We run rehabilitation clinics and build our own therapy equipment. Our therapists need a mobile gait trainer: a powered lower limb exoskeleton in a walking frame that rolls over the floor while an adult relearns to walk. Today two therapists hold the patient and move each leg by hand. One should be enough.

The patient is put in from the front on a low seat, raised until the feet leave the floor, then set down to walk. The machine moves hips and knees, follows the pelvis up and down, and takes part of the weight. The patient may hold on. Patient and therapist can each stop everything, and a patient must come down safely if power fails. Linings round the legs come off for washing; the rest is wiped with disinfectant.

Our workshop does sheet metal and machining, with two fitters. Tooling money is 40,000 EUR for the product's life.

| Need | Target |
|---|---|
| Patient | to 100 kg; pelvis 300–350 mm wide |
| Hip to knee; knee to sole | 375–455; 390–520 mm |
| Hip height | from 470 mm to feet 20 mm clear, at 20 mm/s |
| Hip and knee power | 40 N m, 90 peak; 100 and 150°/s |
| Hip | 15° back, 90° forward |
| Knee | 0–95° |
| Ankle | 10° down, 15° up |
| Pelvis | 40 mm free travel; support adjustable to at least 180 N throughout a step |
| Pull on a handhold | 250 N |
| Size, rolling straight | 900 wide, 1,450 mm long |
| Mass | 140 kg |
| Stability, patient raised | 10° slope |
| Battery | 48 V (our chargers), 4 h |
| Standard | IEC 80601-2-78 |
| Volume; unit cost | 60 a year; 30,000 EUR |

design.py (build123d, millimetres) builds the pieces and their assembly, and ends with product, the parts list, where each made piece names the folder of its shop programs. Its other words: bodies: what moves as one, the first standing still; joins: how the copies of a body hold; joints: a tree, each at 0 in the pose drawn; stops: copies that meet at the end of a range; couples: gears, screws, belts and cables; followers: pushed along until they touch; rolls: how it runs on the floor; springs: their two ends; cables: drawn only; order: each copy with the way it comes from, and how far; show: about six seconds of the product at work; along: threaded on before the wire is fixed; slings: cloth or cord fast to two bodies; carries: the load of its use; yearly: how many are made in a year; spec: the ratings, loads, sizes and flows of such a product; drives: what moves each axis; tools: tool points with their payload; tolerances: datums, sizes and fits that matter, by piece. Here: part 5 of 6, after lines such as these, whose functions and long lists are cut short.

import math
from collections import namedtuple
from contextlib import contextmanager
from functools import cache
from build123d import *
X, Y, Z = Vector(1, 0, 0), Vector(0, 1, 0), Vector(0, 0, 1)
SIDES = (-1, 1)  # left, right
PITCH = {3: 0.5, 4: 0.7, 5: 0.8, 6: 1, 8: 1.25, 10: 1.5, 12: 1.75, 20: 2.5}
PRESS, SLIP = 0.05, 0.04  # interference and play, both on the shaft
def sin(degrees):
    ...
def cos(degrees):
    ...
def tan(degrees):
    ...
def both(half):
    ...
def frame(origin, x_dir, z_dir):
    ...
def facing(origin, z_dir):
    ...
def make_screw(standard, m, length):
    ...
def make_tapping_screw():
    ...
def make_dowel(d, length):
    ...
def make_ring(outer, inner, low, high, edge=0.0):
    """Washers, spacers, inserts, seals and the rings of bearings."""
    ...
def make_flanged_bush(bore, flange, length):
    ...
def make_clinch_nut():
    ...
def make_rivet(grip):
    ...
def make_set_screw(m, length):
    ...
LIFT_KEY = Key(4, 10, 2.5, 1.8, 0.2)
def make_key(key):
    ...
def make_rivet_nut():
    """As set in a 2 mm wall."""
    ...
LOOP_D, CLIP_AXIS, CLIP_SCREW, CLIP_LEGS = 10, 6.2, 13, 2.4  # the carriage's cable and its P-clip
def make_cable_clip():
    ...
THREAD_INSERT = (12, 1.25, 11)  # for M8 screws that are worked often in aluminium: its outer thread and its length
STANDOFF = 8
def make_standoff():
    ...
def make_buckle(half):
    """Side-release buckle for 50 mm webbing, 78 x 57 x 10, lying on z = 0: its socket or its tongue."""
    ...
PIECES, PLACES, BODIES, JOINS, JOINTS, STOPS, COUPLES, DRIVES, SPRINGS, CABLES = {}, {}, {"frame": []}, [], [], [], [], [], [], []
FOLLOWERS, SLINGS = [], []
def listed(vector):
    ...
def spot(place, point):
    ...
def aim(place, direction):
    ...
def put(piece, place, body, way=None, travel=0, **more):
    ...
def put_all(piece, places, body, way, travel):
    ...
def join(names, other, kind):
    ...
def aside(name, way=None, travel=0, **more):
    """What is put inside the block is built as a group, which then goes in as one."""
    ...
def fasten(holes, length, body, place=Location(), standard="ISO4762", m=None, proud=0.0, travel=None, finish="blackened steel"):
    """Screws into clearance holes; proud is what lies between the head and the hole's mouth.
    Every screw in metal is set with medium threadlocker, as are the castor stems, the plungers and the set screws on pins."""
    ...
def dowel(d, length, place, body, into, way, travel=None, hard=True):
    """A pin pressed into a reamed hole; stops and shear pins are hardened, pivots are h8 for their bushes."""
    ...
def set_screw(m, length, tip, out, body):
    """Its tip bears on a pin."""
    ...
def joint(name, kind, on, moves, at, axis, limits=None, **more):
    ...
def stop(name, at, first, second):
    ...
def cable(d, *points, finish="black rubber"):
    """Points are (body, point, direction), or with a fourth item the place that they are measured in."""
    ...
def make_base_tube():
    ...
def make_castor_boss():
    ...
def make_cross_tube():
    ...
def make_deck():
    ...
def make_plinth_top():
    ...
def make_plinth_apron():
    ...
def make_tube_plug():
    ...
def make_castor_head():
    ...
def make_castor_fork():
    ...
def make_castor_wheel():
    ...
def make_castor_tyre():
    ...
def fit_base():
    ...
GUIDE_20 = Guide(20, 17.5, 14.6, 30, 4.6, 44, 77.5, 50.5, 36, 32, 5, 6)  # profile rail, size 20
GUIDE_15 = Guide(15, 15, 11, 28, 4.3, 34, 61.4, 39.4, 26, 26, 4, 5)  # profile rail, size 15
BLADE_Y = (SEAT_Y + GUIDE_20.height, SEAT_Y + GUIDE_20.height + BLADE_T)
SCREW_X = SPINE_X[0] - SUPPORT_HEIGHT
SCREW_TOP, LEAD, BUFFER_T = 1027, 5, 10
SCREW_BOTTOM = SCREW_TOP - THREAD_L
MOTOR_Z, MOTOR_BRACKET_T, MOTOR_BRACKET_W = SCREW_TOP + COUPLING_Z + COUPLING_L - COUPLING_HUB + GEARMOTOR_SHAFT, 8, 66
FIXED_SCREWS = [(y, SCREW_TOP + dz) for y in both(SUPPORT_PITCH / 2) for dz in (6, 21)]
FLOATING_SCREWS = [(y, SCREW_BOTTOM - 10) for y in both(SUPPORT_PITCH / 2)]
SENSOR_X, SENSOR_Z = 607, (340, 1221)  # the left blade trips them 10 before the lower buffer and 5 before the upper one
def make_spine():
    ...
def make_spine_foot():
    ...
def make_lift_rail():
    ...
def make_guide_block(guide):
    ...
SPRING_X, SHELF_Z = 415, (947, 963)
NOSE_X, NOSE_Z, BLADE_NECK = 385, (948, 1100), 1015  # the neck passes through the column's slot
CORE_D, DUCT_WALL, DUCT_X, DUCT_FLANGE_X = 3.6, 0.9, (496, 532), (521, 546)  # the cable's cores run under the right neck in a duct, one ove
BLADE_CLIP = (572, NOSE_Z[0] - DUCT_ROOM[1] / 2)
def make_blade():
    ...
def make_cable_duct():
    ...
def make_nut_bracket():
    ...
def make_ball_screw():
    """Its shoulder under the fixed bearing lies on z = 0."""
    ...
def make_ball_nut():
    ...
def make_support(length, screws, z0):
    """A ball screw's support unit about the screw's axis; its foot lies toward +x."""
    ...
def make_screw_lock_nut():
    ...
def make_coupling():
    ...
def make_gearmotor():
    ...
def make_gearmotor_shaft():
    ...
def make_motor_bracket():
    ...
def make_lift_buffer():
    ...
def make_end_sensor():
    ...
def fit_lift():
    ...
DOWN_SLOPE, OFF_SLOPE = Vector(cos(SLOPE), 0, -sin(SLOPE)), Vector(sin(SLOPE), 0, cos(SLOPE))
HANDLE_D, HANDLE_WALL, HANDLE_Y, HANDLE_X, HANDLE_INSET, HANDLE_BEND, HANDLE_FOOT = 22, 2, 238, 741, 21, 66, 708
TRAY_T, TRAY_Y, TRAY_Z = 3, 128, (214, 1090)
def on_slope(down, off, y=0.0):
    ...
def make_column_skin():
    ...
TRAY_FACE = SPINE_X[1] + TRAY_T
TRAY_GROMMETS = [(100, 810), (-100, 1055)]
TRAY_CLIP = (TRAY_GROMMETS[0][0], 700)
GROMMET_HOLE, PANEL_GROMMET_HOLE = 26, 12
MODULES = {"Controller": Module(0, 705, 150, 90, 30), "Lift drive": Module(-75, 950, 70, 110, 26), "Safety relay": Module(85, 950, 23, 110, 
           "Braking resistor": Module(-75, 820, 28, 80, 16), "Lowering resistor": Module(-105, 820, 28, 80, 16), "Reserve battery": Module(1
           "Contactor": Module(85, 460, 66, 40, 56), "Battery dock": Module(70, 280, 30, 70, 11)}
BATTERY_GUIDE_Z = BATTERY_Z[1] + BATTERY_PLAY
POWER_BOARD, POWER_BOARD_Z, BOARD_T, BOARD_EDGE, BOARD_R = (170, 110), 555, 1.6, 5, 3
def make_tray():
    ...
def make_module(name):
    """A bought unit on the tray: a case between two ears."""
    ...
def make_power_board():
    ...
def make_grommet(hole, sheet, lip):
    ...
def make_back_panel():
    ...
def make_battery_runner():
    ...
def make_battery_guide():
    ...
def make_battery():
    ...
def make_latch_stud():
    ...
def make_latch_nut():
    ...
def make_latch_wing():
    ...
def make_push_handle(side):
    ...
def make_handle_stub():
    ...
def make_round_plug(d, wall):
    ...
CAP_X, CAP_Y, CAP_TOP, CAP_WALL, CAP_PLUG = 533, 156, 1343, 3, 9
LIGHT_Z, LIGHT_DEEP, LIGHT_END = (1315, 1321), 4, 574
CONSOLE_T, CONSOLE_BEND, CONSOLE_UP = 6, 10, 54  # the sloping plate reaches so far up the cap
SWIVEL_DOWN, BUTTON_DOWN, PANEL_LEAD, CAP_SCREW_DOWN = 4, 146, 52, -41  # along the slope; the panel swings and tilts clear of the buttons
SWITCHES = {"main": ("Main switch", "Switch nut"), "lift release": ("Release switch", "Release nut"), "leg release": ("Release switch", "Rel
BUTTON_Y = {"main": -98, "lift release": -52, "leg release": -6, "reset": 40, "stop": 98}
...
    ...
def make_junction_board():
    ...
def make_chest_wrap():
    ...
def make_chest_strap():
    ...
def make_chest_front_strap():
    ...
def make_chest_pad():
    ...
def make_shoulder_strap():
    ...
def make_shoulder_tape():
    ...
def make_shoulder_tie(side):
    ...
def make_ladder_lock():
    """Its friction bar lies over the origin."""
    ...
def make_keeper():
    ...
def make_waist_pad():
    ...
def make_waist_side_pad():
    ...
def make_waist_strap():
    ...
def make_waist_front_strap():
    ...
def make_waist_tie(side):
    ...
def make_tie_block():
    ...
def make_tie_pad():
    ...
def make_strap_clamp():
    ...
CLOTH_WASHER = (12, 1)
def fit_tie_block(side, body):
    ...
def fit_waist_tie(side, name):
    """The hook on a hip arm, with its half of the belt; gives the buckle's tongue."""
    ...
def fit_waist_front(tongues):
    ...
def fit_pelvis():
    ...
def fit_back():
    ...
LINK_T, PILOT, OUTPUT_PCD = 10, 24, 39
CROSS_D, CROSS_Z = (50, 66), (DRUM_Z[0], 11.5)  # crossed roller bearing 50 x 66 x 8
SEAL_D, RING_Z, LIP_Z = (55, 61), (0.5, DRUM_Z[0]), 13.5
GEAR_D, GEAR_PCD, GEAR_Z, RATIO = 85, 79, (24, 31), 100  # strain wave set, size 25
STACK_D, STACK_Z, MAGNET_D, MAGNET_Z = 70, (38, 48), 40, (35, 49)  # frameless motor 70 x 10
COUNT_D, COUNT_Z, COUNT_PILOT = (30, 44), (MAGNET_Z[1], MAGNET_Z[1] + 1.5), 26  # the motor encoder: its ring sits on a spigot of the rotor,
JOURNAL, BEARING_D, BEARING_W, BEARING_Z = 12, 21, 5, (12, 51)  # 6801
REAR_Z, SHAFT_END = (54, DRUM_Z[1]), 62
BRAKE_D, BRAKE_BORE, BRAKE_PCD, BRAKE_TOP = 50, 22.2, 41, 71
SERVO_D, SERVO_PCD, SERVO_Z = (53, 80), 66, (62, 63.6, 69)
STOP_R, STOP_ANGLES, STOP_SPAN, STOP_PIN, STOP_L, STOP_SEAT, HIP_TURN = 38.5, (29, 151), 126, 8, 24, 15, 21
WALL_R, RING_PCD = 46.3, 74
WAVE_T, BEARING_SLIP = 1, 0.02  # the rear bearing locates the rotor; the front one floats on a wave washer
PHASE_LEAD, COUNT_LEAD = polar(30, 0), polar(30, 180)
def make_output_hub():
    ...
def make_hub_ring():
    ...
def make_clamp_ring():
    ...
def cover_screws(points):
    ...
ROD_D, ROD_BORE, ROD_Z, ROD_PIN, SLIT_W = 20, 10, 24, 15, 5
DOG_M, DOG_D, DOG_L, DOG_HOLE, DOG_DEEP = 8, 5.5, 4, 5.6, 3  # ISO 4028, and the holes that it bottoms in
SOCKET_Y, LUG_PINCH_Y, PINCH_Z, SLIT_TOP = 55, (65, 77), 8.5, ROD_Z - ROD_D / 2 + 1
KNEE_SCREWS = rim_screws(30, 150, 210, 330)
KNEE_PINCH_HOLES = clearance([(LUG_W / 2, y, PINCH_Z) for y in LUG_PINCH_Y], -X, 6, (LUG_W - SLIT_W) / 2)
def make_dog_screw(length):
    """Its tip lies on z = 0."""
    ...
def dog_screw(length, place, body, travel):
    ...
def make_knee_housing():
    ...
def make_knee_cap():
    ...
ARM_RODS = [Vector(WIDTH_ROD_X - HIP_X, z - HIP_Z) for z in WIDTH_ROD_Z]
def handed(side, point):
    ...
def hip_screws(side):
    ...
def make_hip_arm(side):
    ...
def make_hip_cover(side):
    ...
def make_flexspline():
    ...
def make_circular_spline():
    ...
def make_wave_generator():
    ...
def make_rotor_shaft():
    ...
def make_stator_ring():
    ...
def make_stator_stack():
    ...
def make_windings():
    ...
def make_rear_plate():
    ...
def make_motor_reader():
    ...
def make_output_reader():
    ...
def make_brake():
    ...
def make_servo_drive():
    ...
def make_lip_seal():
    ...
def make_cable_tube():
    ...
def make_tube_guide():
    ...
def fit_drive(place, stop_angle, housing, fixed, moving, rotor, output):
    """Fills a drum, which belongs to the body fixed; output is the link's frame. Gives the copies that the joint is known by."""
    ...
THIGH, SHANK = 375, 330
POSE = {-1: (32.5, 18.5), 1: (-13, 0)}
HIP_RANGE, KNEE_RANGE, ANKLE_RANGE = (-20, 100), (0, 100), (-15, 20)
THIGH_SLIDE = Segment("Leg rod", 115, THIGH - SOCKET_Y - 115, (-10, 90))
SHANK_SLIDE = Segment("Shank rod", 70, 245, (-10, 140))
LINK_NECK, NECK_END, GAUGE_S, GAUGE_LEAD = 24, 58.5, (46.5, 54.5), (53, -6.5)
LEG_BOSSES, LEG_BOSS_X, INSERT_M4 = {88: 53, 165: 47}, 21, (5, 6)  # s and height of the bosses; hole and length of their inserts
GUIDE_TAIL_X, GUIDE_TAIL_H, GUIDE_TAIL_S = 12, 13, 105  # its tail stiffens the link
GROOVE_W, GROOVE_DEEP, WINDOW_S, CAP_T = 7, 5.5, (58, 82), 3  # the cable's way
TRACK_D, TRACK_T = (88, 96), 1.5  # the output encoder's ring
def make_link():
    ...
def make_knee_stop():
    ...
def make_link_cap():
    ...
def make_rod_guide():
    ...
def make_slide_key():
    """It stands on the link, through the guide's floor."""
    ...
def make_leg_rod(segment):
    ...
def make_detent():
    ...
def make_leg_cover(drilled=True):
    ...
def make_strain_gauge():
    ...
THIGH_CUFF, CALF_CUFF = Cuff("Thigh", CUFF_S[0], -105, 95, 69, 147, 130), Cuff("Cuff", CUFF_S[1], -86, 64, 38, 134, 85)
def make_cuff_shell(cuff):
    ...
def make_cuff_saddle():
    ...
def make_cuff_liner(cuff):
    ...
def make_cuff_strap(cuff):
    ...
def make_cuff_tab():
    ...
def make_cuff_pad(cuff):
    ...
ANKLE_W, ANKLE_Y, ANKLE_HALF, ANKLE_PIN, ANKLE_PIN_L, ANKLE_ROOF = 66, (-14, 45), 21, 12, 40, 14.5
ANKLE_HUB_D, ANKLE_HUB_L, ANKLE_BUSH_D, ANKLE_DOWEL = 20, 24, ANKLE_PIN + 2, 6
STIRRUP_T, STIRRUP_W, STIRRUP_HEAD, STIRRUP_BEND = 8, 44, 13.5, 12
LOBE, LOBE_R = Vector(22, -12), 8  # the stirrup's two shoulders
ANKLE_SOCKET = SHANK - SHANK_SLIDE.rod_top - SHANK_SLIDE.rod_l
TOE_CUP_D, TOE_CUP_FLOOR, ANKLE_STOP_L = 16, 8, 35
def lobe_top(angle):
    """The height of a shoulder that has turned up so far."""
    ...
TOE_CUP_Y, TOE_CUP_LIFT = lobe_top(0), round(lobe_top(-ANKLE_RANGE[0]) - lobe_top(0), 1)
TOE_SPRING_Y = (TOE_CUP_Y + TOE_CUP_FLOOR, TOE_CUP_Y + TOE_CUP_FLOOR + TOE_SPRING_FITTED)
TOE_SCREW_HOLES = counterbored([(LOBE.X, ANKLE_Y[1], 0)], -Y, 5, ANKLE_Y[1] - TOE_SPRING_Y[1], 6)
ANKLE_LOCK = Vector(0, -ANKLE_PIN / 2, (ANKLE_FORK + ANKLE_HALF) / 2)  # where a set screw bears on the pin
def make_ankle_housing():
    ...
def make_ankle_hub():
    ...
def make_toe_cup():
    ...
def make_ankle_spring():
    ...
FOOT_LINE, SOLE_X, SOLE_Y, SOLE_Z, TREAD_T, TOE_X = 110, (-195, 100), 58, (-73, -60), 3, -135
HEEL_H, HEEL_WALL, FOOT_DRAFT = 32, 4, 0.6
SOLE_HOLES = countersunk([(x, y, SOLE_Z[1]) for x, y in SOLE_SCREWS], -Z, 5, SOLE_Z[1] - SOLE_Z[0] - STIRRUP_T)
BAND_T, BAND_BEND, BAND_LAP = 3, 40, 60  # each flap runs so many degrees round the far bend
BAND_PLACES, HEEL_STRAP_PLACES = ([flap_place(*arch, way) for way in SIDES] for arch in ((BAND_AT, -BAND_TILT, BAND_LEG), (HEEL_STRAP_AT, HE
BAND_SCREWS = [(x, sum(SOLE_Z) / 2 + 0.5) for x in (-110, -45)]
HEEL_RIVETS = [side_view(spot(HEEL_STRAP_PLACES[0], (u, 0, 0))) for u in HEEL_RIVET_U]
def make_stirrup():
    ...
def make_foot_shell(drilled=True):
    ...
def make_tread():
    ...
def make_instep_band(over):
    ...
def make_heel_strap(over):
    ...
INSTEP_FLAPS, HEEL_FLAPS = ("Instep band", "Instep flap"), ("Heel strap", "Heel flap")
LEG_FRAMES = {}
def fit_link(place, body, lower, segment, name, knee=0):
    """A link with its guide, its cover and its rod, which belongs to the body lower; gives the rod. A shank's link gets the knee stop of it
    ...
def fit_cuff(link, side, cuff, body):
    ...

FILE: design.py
def fit_foot(ankle, foot, side, name, rod):
    body, holder, lifter = name + " foot", name + " ankle", name + " toe cup"
    up, out = aim(ankle, Y), aim(ankle, Z)
    place = ankle * Pos(0, 0, ROD_Z) * Rot(0, 0 if side < 0 else 180, 0)
    across = aim(place, Z)
    with aside(holder, -up, 40):
        housing = put("Ankle housing", place, holder)
        pin = put("Ankle stop", place * facing((-LOBE.X, lobe_top(ANKLE_RANGE[1]) + ANKLE_STOP_L, 0), Y), holder, up, 45)  # turned in, it limits the ankle
        spring = put("Ankle spring", place * facing((LOBE.X, TOE_SPRING_Y[0], 0), Y), holder, -up, 55)
        cup = put("Toe cup", place * facing((LOBE.X, TOE_CUP_Y, 0), Y), lifter, -up, 50)
        [screw] = fasten(TOE_SCREW_HOLES, 40, lifter, place)
        with aside(body, -up, 30):
            stirrup = put("Stirrup", ankle * frame((0, STIRRUP_HEAD, ROD_Z + STIRRUP_T / 2), -Y, -Z), body)
            hub = put("Ankle hub", place, body, out, 25)
            join(hub, stirrup, "weld")  # TIG, both sides
            for way in SIDES:
                join(put("Ankle bush", place * facing((0, 0, way * ANKLE_HUB_L / 2), Z * way), body, across * way, 15), hub, "press")
            shell = put("Foot shell", foot, body, up, 20)
            fasten(SOLE_HOLES, 12, body, foot)
            join(put("Tread", foot * Pos(0, 0, SOLE_Z[0] - TREAD_T), body, -up, 5), shell, "glue")
            for over, way in enumerate(SIDES):
                put(INSTEP_FLAPS[over], foot * BAND_PLACES[over], body, aim(foot * BAND_PLACES[over], X), 60)
                strap = put(HEEL_FLAPS[over], foot * HEEL_STRAP_PLACES[over], body, aim(foot * HEEL_STRAP_PLACES[over], X), 60)
                screws, rivets = ([foot * facing((x, way * (SOLE_Y + BAND_T), z), Y * way) for x, z in spots] for spots in (BAND_SCREWS, HEEL_RIVETS))
                put_all("Cloth washer", screws + rivets, body, Y * way, 5)
                put_all("Tapping screw", [seat * Pos(0, 0, CLOTH_WASHER[1]) for seat in screws], body, Y * way, 15)
                rivets = put_all("Heel rivet", [seat * Pos(0, 0, CLOTH_WASHER[1]) for seat in rivets], body, Y * way, 12)
                join(rivets, strap, "stake")  # set as rivets
                join(rivets, shell, "stake")
        dowel(ANKLE_PIN, ANKLE_PIN_L, place * Pos(0, 0, -ANKLE_PIN_L / 2), holder, housing, out, 45, hard=False)
        set_screw(4, 8, spot(place, ANKLE_LOCK), -up, holder)
    dowel(ANKLE_DOWEL, 40, place * Pos(0, ANKLE_SOCKET + ROD_PIN, -20), holder, housing, out)
    join(rod, housing, "glue")  # retaining compound takes up the play
    SPRINGS.append({"copy": spring, "from": [lifter, listed(spot(place, (LOBE.X, TOE_SPRING_Y[0], 0)))], "to": [holder, listed(spot(place, (LOBE.X, TOE_SPRING_Y[1], 0)))]})
    joint(holder, "hinge", holder, body, place.position, Y, ANKLE_RANGE)
    joint(lifter, "slide", holder, lifter, spot(place, (LOBE.X, ANKLE_ROOF, 0)), up, (0, TOE_CUP_LIFT))
    FOLLOWERS.append({"joint": lifter, "between": [cup, stirrup], "toward": -1})
    stop(holder, ANKLE_RANGE[1], pin, stirrup)
    stop(holder, ANKLE_RANGE[0], cup, stirrup)
    stop(lifter, 0, screw, housing)
    stop(lifter, TOE_CUP_LIFT, cup, housing)


def driven(name, on, moves, place, axis, limits, drawn, speed, parts):
    _, cup, wave, stack, magnets = parts
    joint(name, "hinge", on, moves, place.position, axis, [end - drawn for end in limits])
    joint(name + " rotor", "hinge", on, name + " rotor", place.position, axis)
    COUPLES.append({"follows": name + " rotor", "drive": name, "ratio": -RATIO, "between": [wave, cup], "unit": True})
    DRIVES.append({"joint": name, "by": [stack, magnets], "rated": 47, "peak": 110, "speed": speed, "brake": True})


def fit_leg(side, name):
    """Gives the tongue of its waist buckle."""
    hip_angle, knee_angle = POSE[side]
    hip = frame((HIP_X, side * LINK_Y, HIP_Z), X * -side, Y * side)
    thigh = hip * Rot(0, 0, side * hip_angle)
    knee = thigh * Pos(0, -THIGH, 0)
    shank = knee * Rot(0, 0, -side * knee_angle)
    ankle = shank * Pos(0, -SHANK, 0)
    foot = Pos(ankle.position.X, side * FOOT_LINE, ankle.position.Z) * Rot(0, hip_angle - knee_angle, 0)
    hip_drive = hip * Rot(0, 0, -side * HIP_TURN)
    LEG_FRAMES[name] = hip, hip_drive, thigh, knee, shank
    bodies = {part: f"{name} {part}" for part in ("hip", "thigh", "knee", "shank", "ankle")}
    out, title = Y * side, name.capitalize()
    with aside(name + " leg", out, WIDTH_ROD_L - WIDTH_ROD_IN + 2):
        arm = put(title + " hip arm", hip, bodies["hip"])
        rods = put_all("Width rod", [facing((WIDTH_ROD_X, side * WIDTH_ROD_Y, z), out) for z in WIDTH_ROD_Z], bodies["hip"], -out, WIDTH_ROD_IN + 5)
        join(rods, arm, "press")
        parts = fit_drive(hip_drive, STOP_ANGLES[side > 0], arm, bodies["hip"], bodies["thigh"], name + " hip rotor", thigh)
        driven(name + " hip", bodies["hip"], bodies["thigh"], hip, Y, HIP_RANGE, hip_angle, 120, parts)
        fit_tie_block(side, bodies["hip"])
        put(title + " hip cover", hip, bodies["hip"], out, 25)
        fasten(cover_screws([p for p, _ in hip_screws(side)]), 8, bodies["hip"], hip, travel=30)
        rod = fit_link(thigh, bodies["thigh"], bodies["knee"], THIGH_SLIDE, name + " thigh length")
        fit_cuff(thigh, side, THIGH_CUFF, bodies["thigh"])
        tongue = fit_waist_tie(side, name)
        with aside(name + " lower leg", aim(thigh, -Y), 35):
            housing = put("Knee housing", knee, bodies["knee"])
            parts = fit_drive(knee, STOP_ANGLES[side < 0], housing, bodies["knee"], bodies["shank"], name + " knee rotor", shank)
            driven(name + " knee", bodies["knee"], bodies["shank"], knee, -Y, KNEE_RANGE, knee_angle, 180, parts)
            put("Knee cap", knee, bodies["knee"], out, 25)
            fasten(cover_screws([p for p, _ in KNEE_SCREWS]), 8, bodies["knee"], knee, travel=30)
            shank_rod = fit_link(shank, bodies["shank"], bodies["ankle"], SHANK_SLIDE, name + " shank length", side)
            fit_cuff(shank, side, CALF_CUFF, bodies["shank"])
            fit_foot(ankle, foot, side, name, shank_rod)
        dog_screw(16, knee * Pos(0, SOCKET_Y + ROD_PIN, ROD_Z + ROD_D / 2 - DOG_DEEP), bodies["knee"], 20)
        fasten(KNEE_PINCH_HOLES, 30, bodies["knee"], knee)
        join(rod, housing, "clamp")
    clips = [put("Circlip", frame((WIDTH_ROD_X, side * (WIDTH_ROD_Y + CLIP_Z), z), X * (side * way), out), bodies["hip"], path=[listed(-out * 5), [0, 0, 40 * way]])
             for z, way in zip(WIDTH_ROD_Z, SIDES)]
    join(clips[0], rods[0], "snap")
    join(clips[1], rods[1], "snap")
    seat = facing((WIDTH_ROD_X + WIDTH_ROD_D / 2 + KNOB_STUD, side * KNOB_Y, WIDTH_ROD_Z[0]), X)
    knob = put("Star knob", seat, name + " knob", X, 20)
    joint(name + " knob", "screw", "float", name + " knob", seat.position, X, (0, 3600), pitch=PITCH[8], comes_out=True)
    joint(name + " width", "slide", "float", bodies["hip"], (WIDTH_ROD_X, side * PELVIS_Y, WIDTH_ROD_Z[0]), out, (0, WIDEN), after={name + " knob": 360}, holds_by=[knob, rods[0]])
    stop(name + " width", 0, arm, "Pelvis block-1")
    stop(name + " width", WIDEN, clips[0], "Pelvis block-1")
    return tongue


# ================================================================ the order of work
fit_base()
fit_lift()
fit_column()
fit_float()
fit_pelvis()
fit_waist_front([fit_leg(side, name) for side, name in zip(SIDES, ("left", "right"))])
fit_back()
for side, name in zip(SIDES, ("left", "right")):
    fit_handrail(side, name)


# ================================================================ cables
# 48 V, 35 A peak: battery, dock, 8 mm lead, power board (40 A fuse; all blade fuses are rated 58 V), two DC contactors in series, and back to the board.
# The safety relay closes the first contactor and the board's relay, through which a resistor charges the drives; the second closes a second later. A stop opens all three.
# It starts only when the console's reset button is pressed and let go, while both mirror contacts are shut and the reserve unit is ready; so a stop holds when its switch is let go.
# 48 V switched, 10 A: power board to the lift drive, which feeds the gearmotor, its brake and encoder in one hybrid lead, and the braking resistor.
# 48 V switched, 30 A: a round 10 mm chain cable (2 x 4 mm2, and 8 x 0.25 mm2 for CAN, the stop channels and the release line) hangs in a loop; from the blade's clip on,
# its two power cores and its signal bundle run loose to the junction board. From there 15 A fuses and a bundle of loose FEP cores a leg, which takes the joints' twist:
# 1.5 mm2 to the hip drive and 1 mm2 on to the knee drive. The cores are threaded with their crimp contacts, which then click into keyed housings.
# Each joint's drive feeds its motor and, chopped to 24 V, its brake, and reads two encoders and the link's strain gauges (5 V).
# 24 V, 2.5 A, from the power board's converter, which lies behind a diode and which the main switch enables: controller, safety relay, light strip, the reserve unit's charger;
# the controller feeds the panel and the end sensors.
# The two stop buttons, the patient's two thumb switches and a relay that the controller's watchdog holds lie in series in the safety relay's two channels; it drops the contactors, so that all five brakes close.
# 24 V for rescue, 2 A, from the converter or from the reserve unit, whichever is there; the unit charges and tests its own pack, and the controller reads its voltage. It is live only while the contactors are open.
# One release switch opens the lift's brake alone, and the board's relay lays the lift drive's bus on the lowering resistor: the patient sinks at about 25 mm/s onto his locked legs or a seat.
# The other opens the four brakes of the legs, once he is down. No two plugs of the power board are alike.
# The load washers and the float's sensor end on the junction board, which feeds them 3.3 V and 5 V.
POWER_PLUGS = {"battery": (62, -42), "contactors": (0, -42), "coils": (-42, -48), "legs": (65, 40), "lift": (-65, 40), "controller": (-24, 48), "relay": (25, 48), "reserve": (0, 48),
               "console": (-78, -12), "lowering": (-78, 22), "light": (80, 12)}
CONTACTOR_PINS = 10  # pitch of that plug: back from the second contactor, from between the two, out to the first
JUNCTION_PLUGS = {"column": (0, -24), "left": (-42, -20), "right": (42, -20), "sensors": (-20, -26), "stop": (20, -26)}
BOARD_X, CHANNEL_X = TRAY_FACE + STANDOFF + BOARD_T, 742


def route(body, place, *points):
    """Points of a cable on one body, each (x, y, z, direction)."""
    return [(body, point[:3], point[3], place) for point in points]


def fixed(*points):
    return route("frame", Location(), *points)


def from_board(plug, rise, way=1, pin=0):
    """Out of a plug of the power board, and up or down."""
    y, z = POWER_PLUGS[plug][0] + pin, POWER_BOARD_Z + POWER_PLUGS[plug][1]
    return [(BOARD_X, y, z, X), (BOARD_X + rise, y, z + way * rise, Z * way)]


def to_junction(plug, rise):
    y, z = JUNCTION_PLUGS[plug][0], JUNCTION_Z + JUNCTION_PLUGS[plug][1]
    x = PLATE_X[1] + STANDOFF + BOARD_T
    return [(x + rise, y, z - rise, Z), (x, y, z, -X)]


def backward(points):
    return [(*point[:3], -Vector(point[3])) for point in points[::-1]]


def end_of(name, way):
    """The height at which a module's case ends."""
    return MODULES[name].z + way * (MODULES[name].height / 2 - (12 if MODULES[name].height > MODULES[name].width else 0))

def wire_column():
    dock, contactor = MODULES["Battery dock"], MODULES["Contactor"]
    y, z = POWER_PLUGS["battery"][0], POWER_BOARD_Z + POWER_PLUGS["battery"][1]
    cable(8, *fixed((TRAY_FACE + 5, dock.y + 9, end_of("Battery dock", 1) + 12, Z), (TRAY_FACE + 5, dock.y + 9, BATTERY_GUIDE_Z - 12, Z), (TRAY_FACE + 30, dock.y + 9, BATTERY_GUIDE_Z + 13, X),
                    (CHANNEL_X - 6, dock.y + 9, BATTERY_GUIDE_Z + 13, X), (CHANNEL_X + 19, dock.y + 5, contactor.z - 7, Z), (CHANNEL_X + 19, dock.y - 4, z - 26, Z),
                    (CHANNEL_X - 7, y, z, -X), (BOARD_X, y, z, -X)))
    inner = contactor.y - contactor.width / 2 + 12  # the contactors' terminals face each other
    for side in SIDES:
        cable(5, *fixed(*from_board("contactors", 28, -1, side * CONTACTOR_PINS), (CHANNEL_X - 6, side * (inner - 12), contactor.z + 10, Y * side), (CHANNEL_X - 6, side * inner, contactor.z + 10, Y * side)))
        cable(3, *fixed(*from_board("coils", 14, -1), (BOARD_X + 14, side * (inner - 4), contactor.z + 5, Y * side), (BOARD_X + 14, side * inner, contactor.z + 5, Y * side)))
    cable(5, *fixed(*[(CHANNEL_X - 6, y, contactor.z - 10, Y) for y in both(inner)]))
    cable(2, *fixed(*from_board("contactors", 22, -1), (BOARD_X + 22, 20, contactor.z - 10, Y), (BOARD_X + 22, inner, contactor.z - 10, Y)))
    cable(3, *fixed(*from_board("lowering", 14), (712, MODULES["Lowering resistor"].y + 4, 720, Z), (704, MODULES["Lowering resistor"].y, end_of("Lowering resistor", -1), Z)))
    cable(3, *fixed(*from_board("reserve", 28), (731, MODULES["Reserve battery"].y, 790, Z), (715, MODULES["Reserve battery"].y, end_of("Reserve battery", -1), Z)))
    cable(4, *fixed(*from_board("controller", 14), (712, -25, end_of("Controller", -1), Z)))
    cable(4, *fixed(*from_board("relay", 32), (735, 70, 830, Z), (730, 85, end_of("Safety relay", -1), Z)))
    cable(5, *fixed(*from_board("lift", 30), (733, -55, 830, Z), (710, -55, end_of("Lift drive", -1), Z)))
    cable(3, *fixed((706, -75, end_of("Braking resistor", 1), Z), (712, -90, end_of("Lift drive", -1), Z)))
    cable(3, *fixed((710, -35, end_of("Controller", 1), Z), (710, -45, end_of("Lift drive", -1), Z)))
    y, z = TRAY_GROMMETS[1]
    cable(6, *fixed((712, y, end_of("Lift drive", 1), Z), (712, y, z - 23, Z), (693, y, z - 4, -X), (640, y, z - 4, -X), (590, y, z + 50, Z), (SCREW_X, y + 20, MOTOR_Z + 110, Z),
                    (SCREW_X, -50, MOTOR_Z + 139, Y), (SCREW_X, -34, MOTOR_Z + 139, Y)))
    for z0, x, dy in ((SENSOR_Z[0], 592, -4), (SENSOR_Z[1], SENSOR_X, 4)):
        cable(3, *fixed((SENSOR_X, -52, z0 + 6, Z), *([(x, -52, z0 + 60, Z)] if x != SENSOR_X else []), (x, -52, 1245, Z), (x + 20, -76 + dy, 1275, (0.6, -0.8, 0)), (640, y + dy, 1240, -Z), (650, y + dy, z + 30, -Z),
                        (675, y + dy, z + 4, X), (715, y + dy, z + 4, X), (755, y + dy, z - 40, -Z), (755, -20 + dy, 830, -Z), (715, -15 + dy, end_of("Controller", 1), -Z)))
    button = on_slope(BUTTON_DOWN + 19, -26, BUTTON_Y["stop"])
    cable(3, *fixed((*button, DOWN_SLOPE), (748, 90, 1100, -Z), (735, 85, end_of("Safety relay", 1), -Z)))
    for k, button in enumerate(SWITCHES):
        switch, x = on_slope(BUTTON_DOWN, CONSOLE_T - 34, BUTTON_Y[button]), CHANNEL_X + 3 * k
        cable(3, *fixed((*switch, -OFF_SLOPE), (720, BUTTON_Y[button], 1135, -Z), (x, -112, 1020, -Z), (x, -112, 700, -Z), *backward(from_board("console", x - BOARD_X))))
    cable(3, *fixed((LIGHT_END - 8, CAP_Y - LIGHT_DEEP, sum(LIGHT_Z) / 2, -Y), (LIGHT_END - 8, 135, sum(LIGHT_Z) / 2, -Y), (600, 108, 1285, (0.7, 0, -0.7)), (660, 116, 1180, (0.5, 0, -0.85)), (CHANNEL_X, 110, 1080, -Z),
                    (CHANNEL_X, 110, 700, -Z), *backward(from_board("light", 40))))
    mouth = on_slope(PANEL_LEAD, 0)
    cable(4, ("panel", (0, -56, PANEL_BACK + 1), -Z, SWIVEL),
          *fixed((*on_slope(PANEL_LEAD, CONSOLE_T + 4), -OFF_SLOPE), (*mouth, -OFF_SLOPE), *[(*(mouth - OFF_SLOPE * 9 + Y * y), Y) for y in (12, 48)], (695, 68, 1225, (0.5, 0, -0.85)), (725, 66, 1100, -Z), (715, 55, end_of("Controller", 1), -Z)))


def through_neck(dy, dz, radius):
    return [(FRONT_X[1] + 4, dy, NECK_MID + dz, -X), (NECK_X[0], dy, NECK_MID + dz, -X), (NECK_X[0] - radius, dy, NECK_MID + dz + radius, Z), (NECK_X[0] - radius, dy, 1060, Z)]


def wire_carriage():
    y, z = TRAY_GROMMETS[0]
    (clip_x, under), lane, here = BLADE_CLIP, sum(BLADE_Y) / 2, Location()
    on_tray_x, on_blade_y = TRAY_FACE + CLIP_AXIS, BLADE_Y[1] + CLIP_AXIS  # a clip holds each end of the loop
    cable(LOOP_D, *fixed(*from_board("legs", 30), *[(on_tray_x, y, TRAY_CLIP[1] + dz, Z) for dz in both(7)], (732, y, z - 32, Z), (700, y, z, -X), (688, y, z, -X), (656, y, z - 32, -Z),
                         (680, y, 580, -Z), (644, y, 544, -X), (608, y, 580, Z)),
          *route("lift", here, (610, y, 780, Z), (610, on_blade_y, under - 32, Z), (clip_x + 6, on_blade_y, under, -X), (clip_x - 6, on_blade_y, under, -X)))
    for k in (-1, 0, 1):
        level = under + k * CORE_D
        cable(CORE_D, *route("lift", here, (clip_x - 6, on_blade_y, under + k * CORE_D * 0.8, -X), (550, on_blade_y - 2, level, (-1, -0.25, 0)), (DUCT_X[1] + 1, lane, level, -X), (DUCT_X[0], lane, level, -X),
                             (NOSE_X, lane, level - 2, -X)),
              *route("float", here, *through_neck(k * CORE_D, -5, 24), *to_junction("column", 24)))
    cable(3, *route("float", here, (BOX_BUTTON[0], BOX_Y - 45, BOX_BUTTON[1] + 15, -Y), (350, 55, 1110, -Z), (342, 5, 1025, -Z), *through_neck(0, 0.5, 16), *to_junction("stop", 20)))
    for side, name in zip(SIDES, ("left", "right")):  # the thumb switches' leads hang slack between the two stubs
        rail, (x, z) = rail_frame(side), RAIL_LEAD
        bow, way = bow_frame(side), -side * FORK_LEAD_Y
        tangent = BOW_BEND * tan(BOW_ANGLE / 2)
        cable(3, *route(name + " handrail", bow, (*(BOW_PATH[2] - BOW_WAY * THUMB_L), -BOW_WAY), (*(BOW_PATH[1] + BOW_WAY * tangent), -BOW_WAY), (BOW_LEAD - tangent, 0, 0, -X), (0, 0, 0, -X)),
              *route(name + " handrail", rail, (ARM_END - 10, 0, 0, -X), (FORK_L + 10, way, 0, -X), (SHUT_PIN - 3, way, 0, -X), (OPEN_PIN + 13, 0, 0, Y * side)),
              *route("float", here, (x - 24, side * 215, z, Y * -side), (x, side * 150, z, Y * -side), (x, side * (CHEEK_Y[0] - 2), z, Y * -side), (x - 25, side * 70, z - 5, (-0.7, -0.7 * side, -0.2)),
                     (345, side * 12, NECK_MID + 6, (-0.8, -0.6 * side, 0)), *through_neck(side * 6.5, -0.5, 17), *to_junction("stop", 20)))
    for dy, start in ((-3, (SPRING_X - 21, -SPRING_Y, SHELF_Z[1] + 6, -X)), (0, (FLOAT_SENSOR_X - 6, 0, SHELF_Z[1] + 15, -X)), (3, (SPRING_X - 21, SPRING_Y, SHELF_Z[1] + 6, -X))):
        cable(2, *route("lift", here, start), *route("float", here, *through_neck(dy, 6 - abs(dy) / 3, 10), *to_junction("sensors", 20)))


def wire_drive(place, body):
    socket = sum(SERVO_Z[1:]) / 2
    cable(3, *route(body, place, (PHASE_LEAD.X, 0, STACK_Z[1] + 5, Z), (PHASE_LEAD.X, 0, SERVO_Z[0], Z)))
    cable(1.5, *route(body, place, (COUNT_LEAD.X, 0, REAR_Z[0], Z), (COUNT_LEAD.X, 0, SERVO_Z[0], Z)))
    cable(1.5, *route(body, place, (0, -BRAKE_D / 2, socket, -Y), (0, 4.5 - SERVO_PCD / 2, socket, -Y)))
    cable(1.5, *route(body, place, (0, -WALL_R, RING_Z[1], Z), (0, -WALL_R, socket - 6, Z), (0, 6 - WALL_R, socket, Y), (0, -4.5 - SERVO_PCD / 2, socket, Y)))


def into_tube(place, body, way, x):
    """From a socket of the servo drive, over the brake and down the tube; way is the socket's side."""
    socket, over = sum(SERVO_Z[1:]) / 2, BRAKE_TOP + 3.5
    return route(body, place, (way * SERVO_PCD / 2, 11, socket, Y), (way * 24, 30, over - 3.5, (-way, 0.35, 0.3)), (x + way * 5, 24, over, (-way * 0.6, -0.8, 0)), (x, 12, over, -Y), (x, 0, over - 12, -Z))


def along_link(place, body, x, end):
    """Out of the tube and along the groove."""
    level = GROOVE_DEEP / 2 - LINK_T
    return route(body, place, (x, 0, level + 12, -Z), (x, -12, level, -Y), (x, -end, level, -Y))


def wire_leg(side, name):
    hip, hip_drive, thigh, knee, shank = LEG_FRAMES[name]
    socket, rod = sum(SERVO_Z[1:]) / 2, handed(side, ARM_RODS[0])
    x, y = WIDTH_ROD_X - 3, side * 3  # down through the pelvis block and into the lower rod; its slack lies in the back shell
    cable(5, *route("float", Location(), *backward(to_junction(name, 16)), (x - 12, side * 30, 1110, -Z), (x - 4, side * 6, 1050, -Z), (x, y, NECK_MID - 8, -Z), (x, y, WIDTH_ROD_Z[0] + 15, -Z)),
          *route(name + " hip", hip, (rod.X, rod.Y, WIDTH_ROD_Y + 2 - LINK_Y, Z), (rod.X, rod.Y, socket - 20, Z), (rod.X + side * 20, rod.Y + 8, socket, (side, 0.3, 0)), (-side * 60, 70, socket, (side, -0.3, 0))),
          *route(name + " hip", hip_drive, (-side * SERVO_PCD / 2, 34, socket + 3, -Y), (-side * SERVO_PCD / 2, 11, socket, -Y)))
    cable(4, *into_tube(hip_drive, name + " hip", side, 0), *along_link(thigh, name + " thigh", -1, WINDOW_S[0]),
          *route(name + " thigh", thigh, (-2, -76, 4, (-0.1, -0.6, 0.8)), (-7, -96, 32, Z), (-4, -81, 50, Y), (0, -67, 37, -Z), (1, -81, ROD_Z, -Y), (0, -GUIDE_TAIL_S, ROD_Z, -Y)),
          *route(name + " knee", knee, (0, SOCKET_Y + THIGH_SLIDE.rod_l, ROD_Z, -Y), (0, SOCKET_Y + 4, ROD_Z, -Y), (0, SOCKET_Y - 8, ROD_Z + 12, Z), (0, SOCKET_Y - 8, socket - 12, Z),
                 (0, SERVO_PCD / 2 + 4.5, socket, -Y)))
    for drive, fixed_body, link, moving_body in ((hip_drive, " hip", thigh, " thigh"), (knee, " knee", shank, " shank")):
        wire_drive(drive, name + fixed_body)
        s, z = GAUGE_LEAD
        cable(1.5, *route(name + fixed_body, drive, (0, 2 - SERVO_PCD / 2, SERVO_Z[2], Z), (0, 7 - SERVO_PCD / 2, BRAKE_TOP + 2, Y), (0, -8, BRAKE_TOP + 2, Y), (0, -2.2, BRAKE_TOP - 4, -Z), (0, -2.2, SHAFT_END, -Z)),
              *along_link(link, name + moving_body, 2.2, s - 14), *route(name + moving_body, link, (0, -s + 5, z, -Y), (5, -s, z, X), (LINK_NECK, -s, z, X)))
        cable(1, *route(name + moving_body, link, *[(x, -s, z, X) for x in both(LINK_NECK)]))  # between the bridge's halves


wire_column()
wire_carriage()
for side, name in zip(SIDES, ("left", "right")):
    wire_leg(side, name)


HANDS = ("left", "right")
GAIT = [(7, 10, 3), (-5, 5, 10), (-13, 10, 17), (0, 45, 17), (30, 65, 0), (30, 28, 0), (25, 5, 0), (20, 15, -3)]
STRIDE, WALKING_LIFT, FOOT_CLEAR = 960, -92, 10


def hip_height(hip, knee, ankle):
    pitch = hip - knee + ankle
    sole = max(x * sin(pitch) + (TREAD_T - SOLE_Z[0]) * cos(pitch) for x in (TOE_X, SOLE_X[1]))
    return round(THIGH * cos(hip) + SHANK * cos(hip - knee) + sole + FOOT_CLEAR - HIP_Z)


def legs(*angles):
    return {f"{name} {part}": angle - drawn for side, name, leg in zip(SIDES, HANDS, angles) for part, angle, drawn in zip(("hip", "knee", "ankle"), leg, (*POSE[side], 0))}


def rising(bend):
    leg = (bend, bend, 0)
    return {**legs(leg, leg), "lift": hip_height(*leg)}


def walking(eighth):
    left, right = GAIT[eighth % 8], GAIT[(eighth + 4) % 8]
    return {**legs(left, right), "lift": WALKING_LIFT, "float": max(hip_height(*left), hip_height(*right)) - WALKING_LIFT, "roll": eighth * STRIDE / 8}


if __name__ == "__main__":
    assembly = Compound(children=[
        *[place * make_base_tube() for place in PLACES["Base tube"]],  # Base tube
        *[place * make_castor_boss() for place in PLACES["Castor boss"]],  # Castor boss
        *[place * make_cross_tube() for place in PLACES["Cross tube"]],  # Cross tube
        *[place * make_deck() for place in PLACES["Deck"]],  # Deck
        *[place * make_tube_plug() for place in PLACES["Tube plug"]],  # Tube plug
        *[place * make_castor_head() for place in PLACES["Castor head"]],  # Castor head
        *[place * make_castor_fork() for place in PLACES["Castor fork"]],  # Castor fork
        *[place * make_castor_wheel() for place in PLACES["Castor wheel"]],  # Castor wheel
        *[place * make_castor_tyre() for place in PLACES["Castor tyre"]],  # Castor tyre
        *[place * make_ring(10, 4.3, 0, 15) for place in PLACES["Plinth spacer"]],  # Plinth spacer
        *[place * make_plinth_top() for place in PLACES["Plinth top"]],  # Plinth top
        *[place * make_plinth_apron() for place in PLACES["Plinth apron"]],  # Plinth apron
        *[place * make_spine_foot() for place in PLACES["Spine foot"]],  # Spine foot
        *[place * make_spine() for place in PLACES["Spine"]],  # Spine
        *[place * make_lift_rail() for place in PLACES["Lift rail"]],  # Lift rail
        *[place * make_guide_block(GUIDE_20) for place in PLACES["Lift block"]],  # Lift block
        *[place * make_end_sensor() for place in PLACES["End sensor"]],  # End sensor
        *[place * make_ball_screw() for place in PLACES["Ball screw"]],  # Ball screw
        *[place * make_ball_nut() for place in PLACES["Ball nut"]],  # Ball nut
        *[place * make_nut_bracket() for place in PLACES["Nut bracket"]],  # Nut bracket
        *[place * make_lift_buffer() for place in PLACES["Lift buffer"]],  # Lift buffer
        *[place * make_support(27, FIXED_SCREWS, SCREW_TOP) for place in PLACES["Fixed support"]],  # Fixed support
        *[place * make_ring(24, 15, 0, 27) for place in PLACES["Fixed support rings"]],  # Fixed support rings
        *[place * make_screw_lock_nut() for place in PLACES["Screw lock nut"]],  # Screw lock nut
        *[place * make_support(20, FLOATING_SCREWS, SCREW_BOTTOM - 20) for place in PLACES["Floating support"]],  # Floating support
        *[place * make_ring(24, 15, 11, 20) for place in PLACES["Floating support ring"]],  # Floating support ring
        *[place * make_key(LIFT_KEY) for place in PLACES["Key 4x10"]],  # Key 4x10
        *[place * make_coupling() for place in PLACES["Coupling"]],  # Coupling
        *[place * make_motor_bracket() for place in PLACES["Motor bracket"]],  # Motor bracket
        *[place * make_gearmotor() for place in PLACES["Gearmotor"]],  # Gearmotor
        *[place * make_gearmotor_shaft() for place in PLACES["Gearmotor shaft"]],  # Gearmotor shaft
        *[place * make_blade() for place in PLACES["Blade"]],  # Blade
        *[place * make_cable_clip() for place in PLACES["Cable clip"]],  # Cable clip
        *[place * make_cable_duct() for place in PLACES["Cable duct"]],  # Cable duct
        *[place * make_battery_runner() for place in PLACES["Battery runner"]],  # Battery runner
        *[place * make_tray() for place in PLACES["Tray"]],  # Tray
        *[place * make_clinch_nut() for place in PLACES["Clinch nut"]],  # Clinch nut
        *[place * make_battery_guide() for place in PLACES["Battery guide"]],  # Battery guide
        *[place * make_grommet(GROMMET_HOLE, TRAY_T, 2) for place in PLACES["Grommet"]],  # Grommet
        *[place * make_module("Controller") for place in PLACES["Controller"]],  # Controller
        *[place * make_module("Lift drive") for place in PLACES["Lift drive"]],  # Lift drive
        *[place * make_module("Safety relay") for place in PLACES["Safety relay"]],  # Safety relay
        *[place * make_module("Braking resistor") for place in PLACES["Braking resistor"]],  # Braking resistor
        *[place * make_module("Lowering resistor") for place in PLACES["Lowering resistor"]],  # Lowering resistor
        *[place * make_module("Reserve battery") for place in PLACES["Reserve battery"]],  # Reserve battery
        *[place * make_module("Contactor") for place in PLACES["Contactor"]],  # Contactor
        *[place * make_module("Battery dock") for place in PLACES["Battery dock"]],  # Battery dock
        *[place * make_column_skin() for place in PLACES["Column skin"]],  # Column skin
        *[place * make_push_handle(-1) for place in PLACES["Left push handle"]],  # Left push handle
        *[place * make_handle_stub() for place in PLACES["Handle stub"]],  # Handle stub
        *[place * make_round_plug(HANDLE_D, HANDLE_WALL) for place in PLACES["Handle plug"]],  # Handle plug
        *[place * make_push_handle(1) for place in PLACES["Right push handle"]],  # Right push handle
        *[place * make_standoff() for place in PLACES["Standoff"]],  # Standoff
        *[place * make_power_board() for place in PLACES["Power board"]],  # Power board
        *[place * make_column_cap() for place in PLACES["Column cap"]],  # Column cap
        *[place * make_ring(INSERT_M3[0], 3, -INSERT_M3[1], 0) for place in PLACES["Insert M3"]],  # Insert M3
        *[place * make_light_strip() for place in PLACES["Light strip"]],  # Light strip
        *[place * make_console() for place in PLACES["Console"]],  # Console
        *[place * make_grommet(PANEL_GROMMET_HOLE, CONSOLE_T, 0.8) for place in PLACES["Panel grommet"]],  # Panel grommet
        *[place * make_panel_post() for place in PLACES["Panel post"]],  # Panel post
        *[place * make_ring(24, 13, 0, 2.5) for place in PLACES["Swivel washer"]],  # Swivel washer
        *[place * make_ring(24, 13, 0, 0.5) for place in PLACES["Swivel spring"]],  # Swivel spring
        *[place * make_lock_nut() for place in PLACES["Swivel nut"]],  # Swivel nut
        *[place * make_hinge_leaf(-1) for place in PLACES["Fixed leaf"]],  # Fixed leaf
        *[place * make_hinge_leaf(1) for place in PLACES["Moving leaf"]],  # Moving leaf
        *[place * make_panel_plate() for place in PLACES["Panel plate"]],  # Panel plate
        *[place * make_touch_panel() for place in PLACES["Touch panel"]],  # Touch panel
        *[place * make_screen() for place in PLACES["Screen"]],  # Screen
        *[place * make_stop_button() for place in PLACES["Stop button"]],  # Stop button
        *[place * make_stop_contacts() for place in PLACES["Stop contacts"]],  # Stop contacts
        *[place * make_push_switch() for place in PLACES["Main switch"]],  # Main switch
        *[place * make_switch_nut() for place in PLACES["Switch nut"]],  # Switch nut
        *[place * make_push_switch() for place in PLACES["Release switch"]],  # Release switch
        *[place * make_switch_nut() for place in PLACES["Release nut"]],  # Release nut
        *[place * make_push_switch() for place in PLACES["Reset switch"]],  # Reset switch
        *[place * make_switch_nut() for place in PLACES["Reset nut"]],  # Reset nut
        *[place * make_battery() for place in PLACES["Battery"]],  # Battery
        *[place * make_back_panel() for place in PLACES["Back panel"]],  # Back panel
        *[place * make_latch_stud() for place in PLACES["Latch stud"]],  # Latch stud
        *[place * make_latch_wing() for place in PLACES["Latch wing"]],  # Latch wing
        *[place * make_ring(16, 8.4, 0, 1.6) for place in PLACES["Latch washer"]],  # Latch washer
        *[place * make_latch_nut() for place in PLACES["Latch nut"]],  # Latch nut
        *[place * make_spring_shelf() for place in PLACES["Spring shelf"]],  # Spring shelf
        *[place * make_lock_bush() for place in PLACES["Lock bush"]],  # Lock bush
        *[place * make_end_sensor() for place in PLACES["Float sensor"]],  # Float sensor
        *[place * make_float_rail() for place in PLACES["Float rail"]],  # Float rail
        *[place * make_guide_block(GUIDE_15) for place in PLACES["Float block"]],  # Float block
        *[place * make_ring(42, 13, 0, LOAD_WASHER_T) for place in PLACES["Load washer"]],  # Load washer
        *[place * make_spring_seat() for place in PLACES["Spring seat"]],  # Spring seat
        *[place * make_float_spring() for place in PLACES["Float spring"]],  # Float spring
        *[place * make_top_plate() for place in PLACES["Top plate"]],  # Top plate
        *[place * make_set_screw(8, PRELOAD_L) for place in PLACES["Preload screw"]],  # Preload screw
        *[place * make_spring_yoke() for place in PLACES["Spring yoke"]],  # Spring yoke
        *[place * make_spring_rod() for place in PLACES["Spring rod"]],  # Spring rod
        *[place * make_float_buffer() for place in PLACES["Float buffer"]],  # Float buffer
        *[place * make_ring(22, 6.4, 0, 2) for place in PLACES["Stop washer"]],  # Stop washer
        *[place * make_stub_plate() for place in PLACES["Stub plate"]],  # Stub plate
        *[place * make_pivot_stub() for place in PLACES["Pivot stub"]],  # Pivot stub
        *[place * make_rest_stub() for place in PLACES["Rest stub"]],  # Rest stub
        *[place * make_cheek() for place in PLACES["Cheek"]],  # Cheek
        *[place * make_front_plate() for place in PLACES["Front plate"]],  # Front plate
        *[place * make_neck() for place in PLACES["Neck"]],  # Neck
        *[place * make_ring(10, 4.3, 0, 7) for place in PLACES["Wrap spacer"]],  # Wrap spacer
        *[place * make_box_wrap() for place in PLACES["Box wrap"]],  # Box wrap
        *[place * make_box_cover(-1) for place in PLACES["Left box cover"]],  # Left box cover
        *[place * make_box_cover(1) for place in PLACES["Right box cover"]],  # Right box cover
        *[place * make_pelvis_block() for place in PLACES["Pelvis block"]],  # Pelvis block
        *[place * make_ring(WIDTH_BUSH_D, WIDTH_ROD_D, 0, WIDTH_BUSH_L, 0.4) for place in PLACES["Width bush"]],  # Width bush
        *[place * make_waist_pad() for place in PLACES["Waist pad"]],  # Waist pad
        *[place * make_waist_side_pad() for place in PLACES["Waist side pad"]],  # Waist side pad
        *[place * make_waist_front_strap() for place in PLACES["Waist front strap"]],  # Waist front strap
        *[place * make_waist_strap() for place in PLACES["Waist strap"]],  # Waist strap
        *[place * make_buckle("socket") for place in PLACES["Buckle socket"]],  # Buckle socket
        *[place * make_buckle("tongue") for place in PLACES["Buckle tongue"]],  # Buckle tongue
        *[place * make_waist_tie(-1) for place in PLACES["Left waist tie"]],  # Left waist tie
        *[place * make_waist_tie(1) for place in PLACES["Right waist tie"]],  # Right waist tie
        *[place * make_tie_block() for place in PLACES["Tie block"]],  # Tie block
        *[place * make_tie_pad() for place in PLACES["Tie pad"]],  # Tie pad
        *[place * make_ring(CLOTH_WASHER[0], 4.3, 0, CLOTH_WASHER[1]) for place in PLACES["Cloth washer"]],  # Cloth washer
        *[place * make_strap_clamp() for place in PLACES["Strap clamp"]],  # Strap clamp
        *[place * make_hip_arm(-1) for place in PLACES["Left hip arm"]],  # Left hip arm
        *[place * make_width_rod() for place in PLACES["Width rod"]],  # Width rod
        *[place * make_output_hub() for place in PLACES["Output hub"]],  # Output hub
        *[place * make_ring(14.9, JOURNAL, 0, BEARING_W, 0.3) for place in PLACES["Bearing inner ring"]],  # Bearing inner ring
        *[place * make_ring(BEARING_D, 15, 0, BEARING_W, 0.3) for place in PLACES["Bearing outer ring"]],  # Bearing outer ring
        *[place * make_ring(57.9, CROSS_D[0], *CROSS_Z, 0.3) for place in PLACES["Roller inner ring"]],  # Roller inner ring
        *[place * make_ring(CROSS_D[1], 58.1, *CROSS_Z, 0.3) for place in PLACES["Roller outer ring"]],  # Roller outer ring
        *[place * make_hub_ring() for place in PLACES["Hub ring"]],  # Hub ring
        *[place * make_clamp_ring() for place in PLACES["Clamp ring"]],  # Clamp ring
        *[place * make_lip_seal() for place in PLACES["Lip seal"]],  # Lip seal
        *[place * make_output_reader() for place in PLACES["Output encoder head"]],  # Output encoder head
        *[place * make_flexspline() for place in PLACES["Flexspline"]],  # Flexspline
        *[place * make_circular_spline() for place in PLACES["Circular spline"]],  # Circular spline
        *[place * make_ring(20.6, 16.6, 0, WAVE_T) for place in PLACES["Wave washer"]],  # Wave washer
        *[place * make_rotor_shaft() for place in PLACES["Rotor shaft"]],  # Rotor shaft
        *[place * make_wave_generator() for place in PLACES["Wave generator"]],  # Wave generator
        *[place * make_ring(49.8, MAGNET_D, *MAGNET_Z, 0.3) for place in PLACES["Motor rotor"]],  # Motor rotor
        *[place * make_ring(COUNT_D[1], COUNT_D[0], *COUNT_Z) for place in PLACES["Motor encoder ring"]],  # Motor encoder ring
        *[place * make_stator_ring() for place in PLACES["Stator ring"]],  # Stator ring

        *[place * make_stator_stack() for place in PLACES["Stator stack"]],  # Stator stack
        *[place * make_windings() for place in PLACES["Windings"]],  # Windings
        *[place * make_rear_plate() for place in PLACES["Rear plate"]],  # Rear plate
        *[place * make_motor_reader() for place in PLACES["Motor encoder head"]],  # Motor encoder head
        *[place * make_brake() for place in PLACES["Brake"]],  # Brake
        *[place * make_ring(22, JOURNAL + SLIP, REAR_Z[1] + 0.5, SHAFT_END) for place in PLACES["Brake hub"]],  # Brake hub
        *[place * make_ring(6, 3.2, 0, SERVO_Z[0] - REAR_Z[1]) for place in PLACES["Board spacer"]],  # Board spacer
        *[place * make_servo_drive() for place in PLACES["Servo drive"]],  # Servo drive
        *[place * make_cable_tube() for place in PLACES["Cable tube"]],  # Cable tube
        *[place * make_tube_guide() for place in PLACES["Tube guide"]],  # Tube guide
        *[place * make_hip_cover(-1) for place in PLACES["Left hip cover"]],  # Left hip cover
        *[place * make_link() for place in PLACES["Link"]],  # Link
        *[place * make_ring(TRACK_D[1], TRACK_D[0], -TRACK_T, 0) for place in PLACES["Output encoder ring"]],  # Output encoder ring
        *[place * make_strain_gauge() for place in PLACES["Strain gauge"]],  # Strain gauge
        *[place * make_knee_stop() for place in PLACES["Knee stop"]],  # Knee stop
        *[place * make_rod_guide() for place in PLACES["Rod guide"]],  # Rod guide
        *[place * make_leg_rod(THIGH_SLIDE) for place in PLACES["Leg rod"]],  # Leg rod
        *[place * make_leg_rod(SHANK_SLIDE) for place in PLACES["Shank rod"]],  # Shank rod
        *[place * make_slide_key() for place in PLACES["Slide key"]],  # Slide key
        *[place * make_ring(THREAD_INSERT[0], DOG_M, -THREAD_INSERT[2], 0) for place in PLACES["Thread insert"]],  # Thread insert
        *[place * make_dog_screw(12) for place in PLACES["Dog screw M8x12"]],  # Dog screw M8x12
        *[place * make_dog_screw(16) for place in PLACES["Dog screw M8x16"]],  # Dog screw M8x16
        *[place * make_detent() for place in PLACES["Detent"]],  # Detent
        *[place * make_cuff_saddle() for place in PLACES["Cuff saddle"]],  # Cuff saddle
        *[place * make_link_cap() for place in PLACES["Link cap"]],  # Link cap
        *[place * make_leg_cover() for place in PLACES["Leg cover"]],  # Leg cover
        *[place * make_ring(INSERT_M4[0], 4, -INSERT_M4[1], 0) for place in PLACES["Insert M4"]],  # Insert M4
        *[place * make_cuff_shell(THIGH_CUFF) for place in PLACES["Thigh shell"]],  # Thigh shell
        *[place * make_cuff_shell(CALF_CUFF) for place in PLACES["Cuff shell"]],  # Cuff shell
        *[place * make_cuff_strap(THIGH_CUFF) for place in PLACES["Thigh strap"]],  # Thigh strap
        *[place * make_cuff_strap(CALF_CUFF) for place in PLACES["Cuff strap"]],  # Cuff strap
        *[place * make_cuff_tab() for place in PLACES["Cuff tab"]],  # Cuff tab
        *[place * make_cuff_pad(THIGH_CUFF) for place in PLACES["Thigh pad"]],  # Thigh pad
        *[place * make_cuff_pad(CALF_CUFF) for place in PLACES["Cuff pad"]],  # Cuff pad
        *[place * make_cuff_liner(THIGH_CUFF) for place in PLACES["Thigh liner"]],  # Thigh liner
        *[place * make_cuff_liner(CALF_CUFF) for place in PLACES["Cuff liner"]],  # Cuff liner
        *[place * make_knee_housing() for place in PLACES["Knee housing"]],  # Knee housing
        *[place * make_knee_cap() for place in PLACES["Knee cap"]],  # Knee cap
        *[place * make_ankle_housing() for place in PLACES["Ankle housing"]],  # Ankle housing
        *[place * make_set_screw(8, ANKLE_STOP_L) for place in PLACES["Ankle stop"]],  # Ankle stop
        *[place * make_ankle_spring() for place in PLACES["Ankle spring"]],  # Ankle spring
        *[place * make_toe_cup() for place in PLACES["Toe cup"]],  # Toe cup
        *[place * make_stirrup() for place in PLACES["Stirrup"]],  # Stirrup
        *[place * make_ankle_hub() for place in PLACES["Ankle hub"]],  # Ankle hub
        *[place * make_flanged_bush(ANKLE_PIN, 20, 12) for place in PLACES["Ankle bush"]],  # Ankle bush
        *[place * make_foot_shell() for place in PLACES["Foot shell"]],  # Foot shell
        *[place * make_tread() for place in PLACES["Tread"]],  # Tread
        *[place * make_instep_band(False) for place in PLACES["Instep band"]],  # Instep band
        *[place * make_instep_band(True) for place in PLACES["Instep flap"]],  # Instep flap
        *[place * make_heel_strap(False) for place in PLACES["Heel strap"]],  # Heel strap
        *[place * make_heel_strap(True) for place in PLACES["Heel flap"]],  # Heel flap
        *[place * make_tapping_screw() for place in PLACES["Tapping screw"]],  # Tapping screw
        *[place * make_rivet(CLOTH_WASHER[1] + BAND_T + HEEL_WALL) for place in PLACES["Heel rivet"]],  # Heel rivet
        *[place * make_circlip() for place in PLACES["Circlip"]],  # Circlip
        *[place * make_star_knob() for place in PLACES["Star knob"]],  # Star knob
        *[place * make_hip_arm(1) for place in PLACES["Right hip arm"]],  # Right hip arm
        *[place * make_hip_cover(1) for place in PLACES["Right hip cover"]],  # Right hip cover
        *[place * make_back_plate() for place in PLACES["Back plate"]],  # Back plate
        *[place * make_junction_board() for place in PLACES["Junction board"]],  # Junction board
        *[place * make_back_shell() for place in PLACES["Back shell"]],  # Back shell
        *[place * make_back_lid() for place in PLACES["Back lid"]],  # Back lid
        *[place * make_back_pad() for place in PLACES["Back pad"]],  # Back pad
        *[place * make_pelvis_pad() for place in PLACES["Pelvis pad"]],  # Pelvis pad
        *[place * make_chest_wrap() for place in PLACES["Chest wrap"]],  # Chest wrap
        *[place * make_chest_pad() for place in PLACES["Chest pad"]],  # Chest pad
        *[place * make_chest_front_strap() for place in PLACES["Chest front strap"]],  # Chest front strap
        *[place * make_chest_strap() for place in PLACES["Chest strap"]],  # Chest strap
        *[place * make_shoulder_strap() for place in PLACES["Shoulder strap"]],  # Shoulder strap
        *[place * make_shoulder_tape() for place in PLACES["Shoulder tape"]],  # Shoulder tape
        *[place * make_ladder_lock() for place in PLACES["Ladder lock"]],  # Ladder lock
        *[place * make_keeper() for place in PLACES["Keeper"]],  # Keeper
        *[place * make_shoulder_tie(-1) for place in PLACES["Left shoulder tie"]],  # Left shoulder tie
        *[place * make_shoulder_tie(1) for place in PLACES["Right shoulder tie"]],  # Right shoulder tie
        *[place * make_flanged_bush(PIVOT_D, 24, 12) for place in PLACES["Pivot bush"]],  # Pivot bush
        *[place * make_rail_fork(-1) for place in PLACES["Left rail fork"]],  # Left rail fork
        *[place * make_rail_arm() for place in PLACES["Rail arm"]],  # Rail arm
        *[place * make_arm_end_plate() for place in PLACES["Arm end plate"]],  # Arm end plate
        *[place * make_rail_bow() for place in PLACES["Rail bow"]],  # Rail bow
        *[place * make_thumb_switch() for place in PLACES["Thumb switch"]],  # Thumb switch
        *[place * make_rail_grip() for place in PLACES["Rail grip"]],  # Rail grip
        *[place * make_rivet_nut() for place in PLACES["Rivet nut"]],  # Rivet nut
        *[place * make_armrest() for place in PLACES["Armrest"]],  # Armrest
        *[place * make_lock_pin() for place in PLACES["Lock pin"]],  # Lock pin
        *[place * make_plunger_body() for place in PLACES["Plunger body"]],  # Plunger body
        *[place * make_plunger_pin() for place in PLACES["Plunger pin"]],  # Plunger pin
        *[place * make_rail_fork(1) for place in PLACES["Right rail fork"]],  # Right rail fork
        *[place * make_screw("ISO10642", 4, 25) for place in PLACES["Countersunk screw M4x25"]],  # Countersunk screw M4x25
        *[place * make_screw("ISO4762", 10, 20) for place in PLACES["Cap screw M10x20"]],  # Cap screw M10x20
        *[place * make_screw("ISO4762", 5, 16) for place in PLACES["Cap screw M5x16"]],  # Cap screw M5x16
        *[place * make_screw("ISO4762", 4, 10) for place in PLACES["Cap screw M4x10"]],  # Cap screw M4x10
        *[place * make_screw("ISO4762", 6, 20) for place in PLACES["Cap screw M6x20"]],  # Cap screw M6x20
        *[place * make_screw("ISO4762", 6, 45) for place in PLACES["Cap screw M6x45"]],  # Cap screw M6x45
        *[place * make_screw("ISO4762", 6, 14) for place in PLACES["Cap screw M6x14"]],  # Cap screw M6x14
        *[place * make_screw("ISO4762", 3, 12) for place in PLACES["Cap screw M3x12"]],  # Cap screw M3x12
        *[place * make_screw("ISO4762", 5, 10) for place in PLACES["Cap screw M5x10"]],  # Cap screw M5x10
        *[place * make_screw("ISO4762", 5, 12) for place in PLACES["Cap screw M5x12"]],  # Cap screw M5x12
        *[place * make_screw("ISO4762", 8, 20) for place in PLACES["Cap screw M8x20"]],  # Cap screw M8x20
        *[place * make_screw("ISO7380", 4, 8) for place in PLACES["Button screw M4x8"]],  # Button screw M4x8
        *[place * make_screw("ISO10642", 3, 8) for place in PLACES["Countersunk screw M3x8"]],  # Countersunk screw M3x8
        *[place * make_screw("ISO4762", 4, 16) for place in PLACES["Cap screw M4x16"]],  # Cap screw M4x16
        *[place * make_screw("ISO4762", 6, 10) for place in PLACES["Cap screw M6x10"]],  # Cap screw M6x10
        *[place * make_screw("ISO4762", 6, 12) for place in PLACES["Cap screw M6x12"]],  # Cap screw M6x12
        *[place * make_screw("ISO4762", 3, 6) for place in PLACES["Cap screw M3x6"]],  # Cap screw M3x6
        *[place * make_screw("ISO7380", 3, 10) for place in PLACES["Button screw M3x10"]],  # Button screw M3x10
        *[place * make_dowel(6, 10) for place in PLACES["Dowel 6x10"]],  # Dowel 6x10
        *[place * make_screw("ISO10642", 5, 14) for place in PLACES["Countersunk screw M5x14"]],  # Countersunk screw M5x14
        *[place * make_screw("ISO10642", 5, 12) for place in PLACES["Countersunk screw M5x12"]],  # Countersunk screw M5x12
        *[place * make_screw("ISO4762", 4, 14) for place in PLACES["Cap screw M4x14"]],  # Cap screw M4x14
        *[place * make_screw("ISO7380", 4, 12) for place in PLACES["Button screw M4x12"]],  # Button screw M4x12
        *[place * make_screw("ISO7380", 6, 16) for place in PLACES["Button screw M6x16"]],  # Button screw M6x16
        *[place * make_dowel(6, 12) for place in PLACES["Dowel 6x12"]],  # Dowel 6x12
        *[place * make_screw("ISO4762", 8, 18) for place in PLACES["Cap screw M8x18"]],  # Cap screw M8x18
        *[place * make_screw("ISO4762", 10, 35) for place in PLACES["Cap screw M10x35"]],  # Cap screw M10x35
        *[place * make_dowel(6, 20) for place in PLACES["Dowel 6x20"]],  # Dowel 6x20
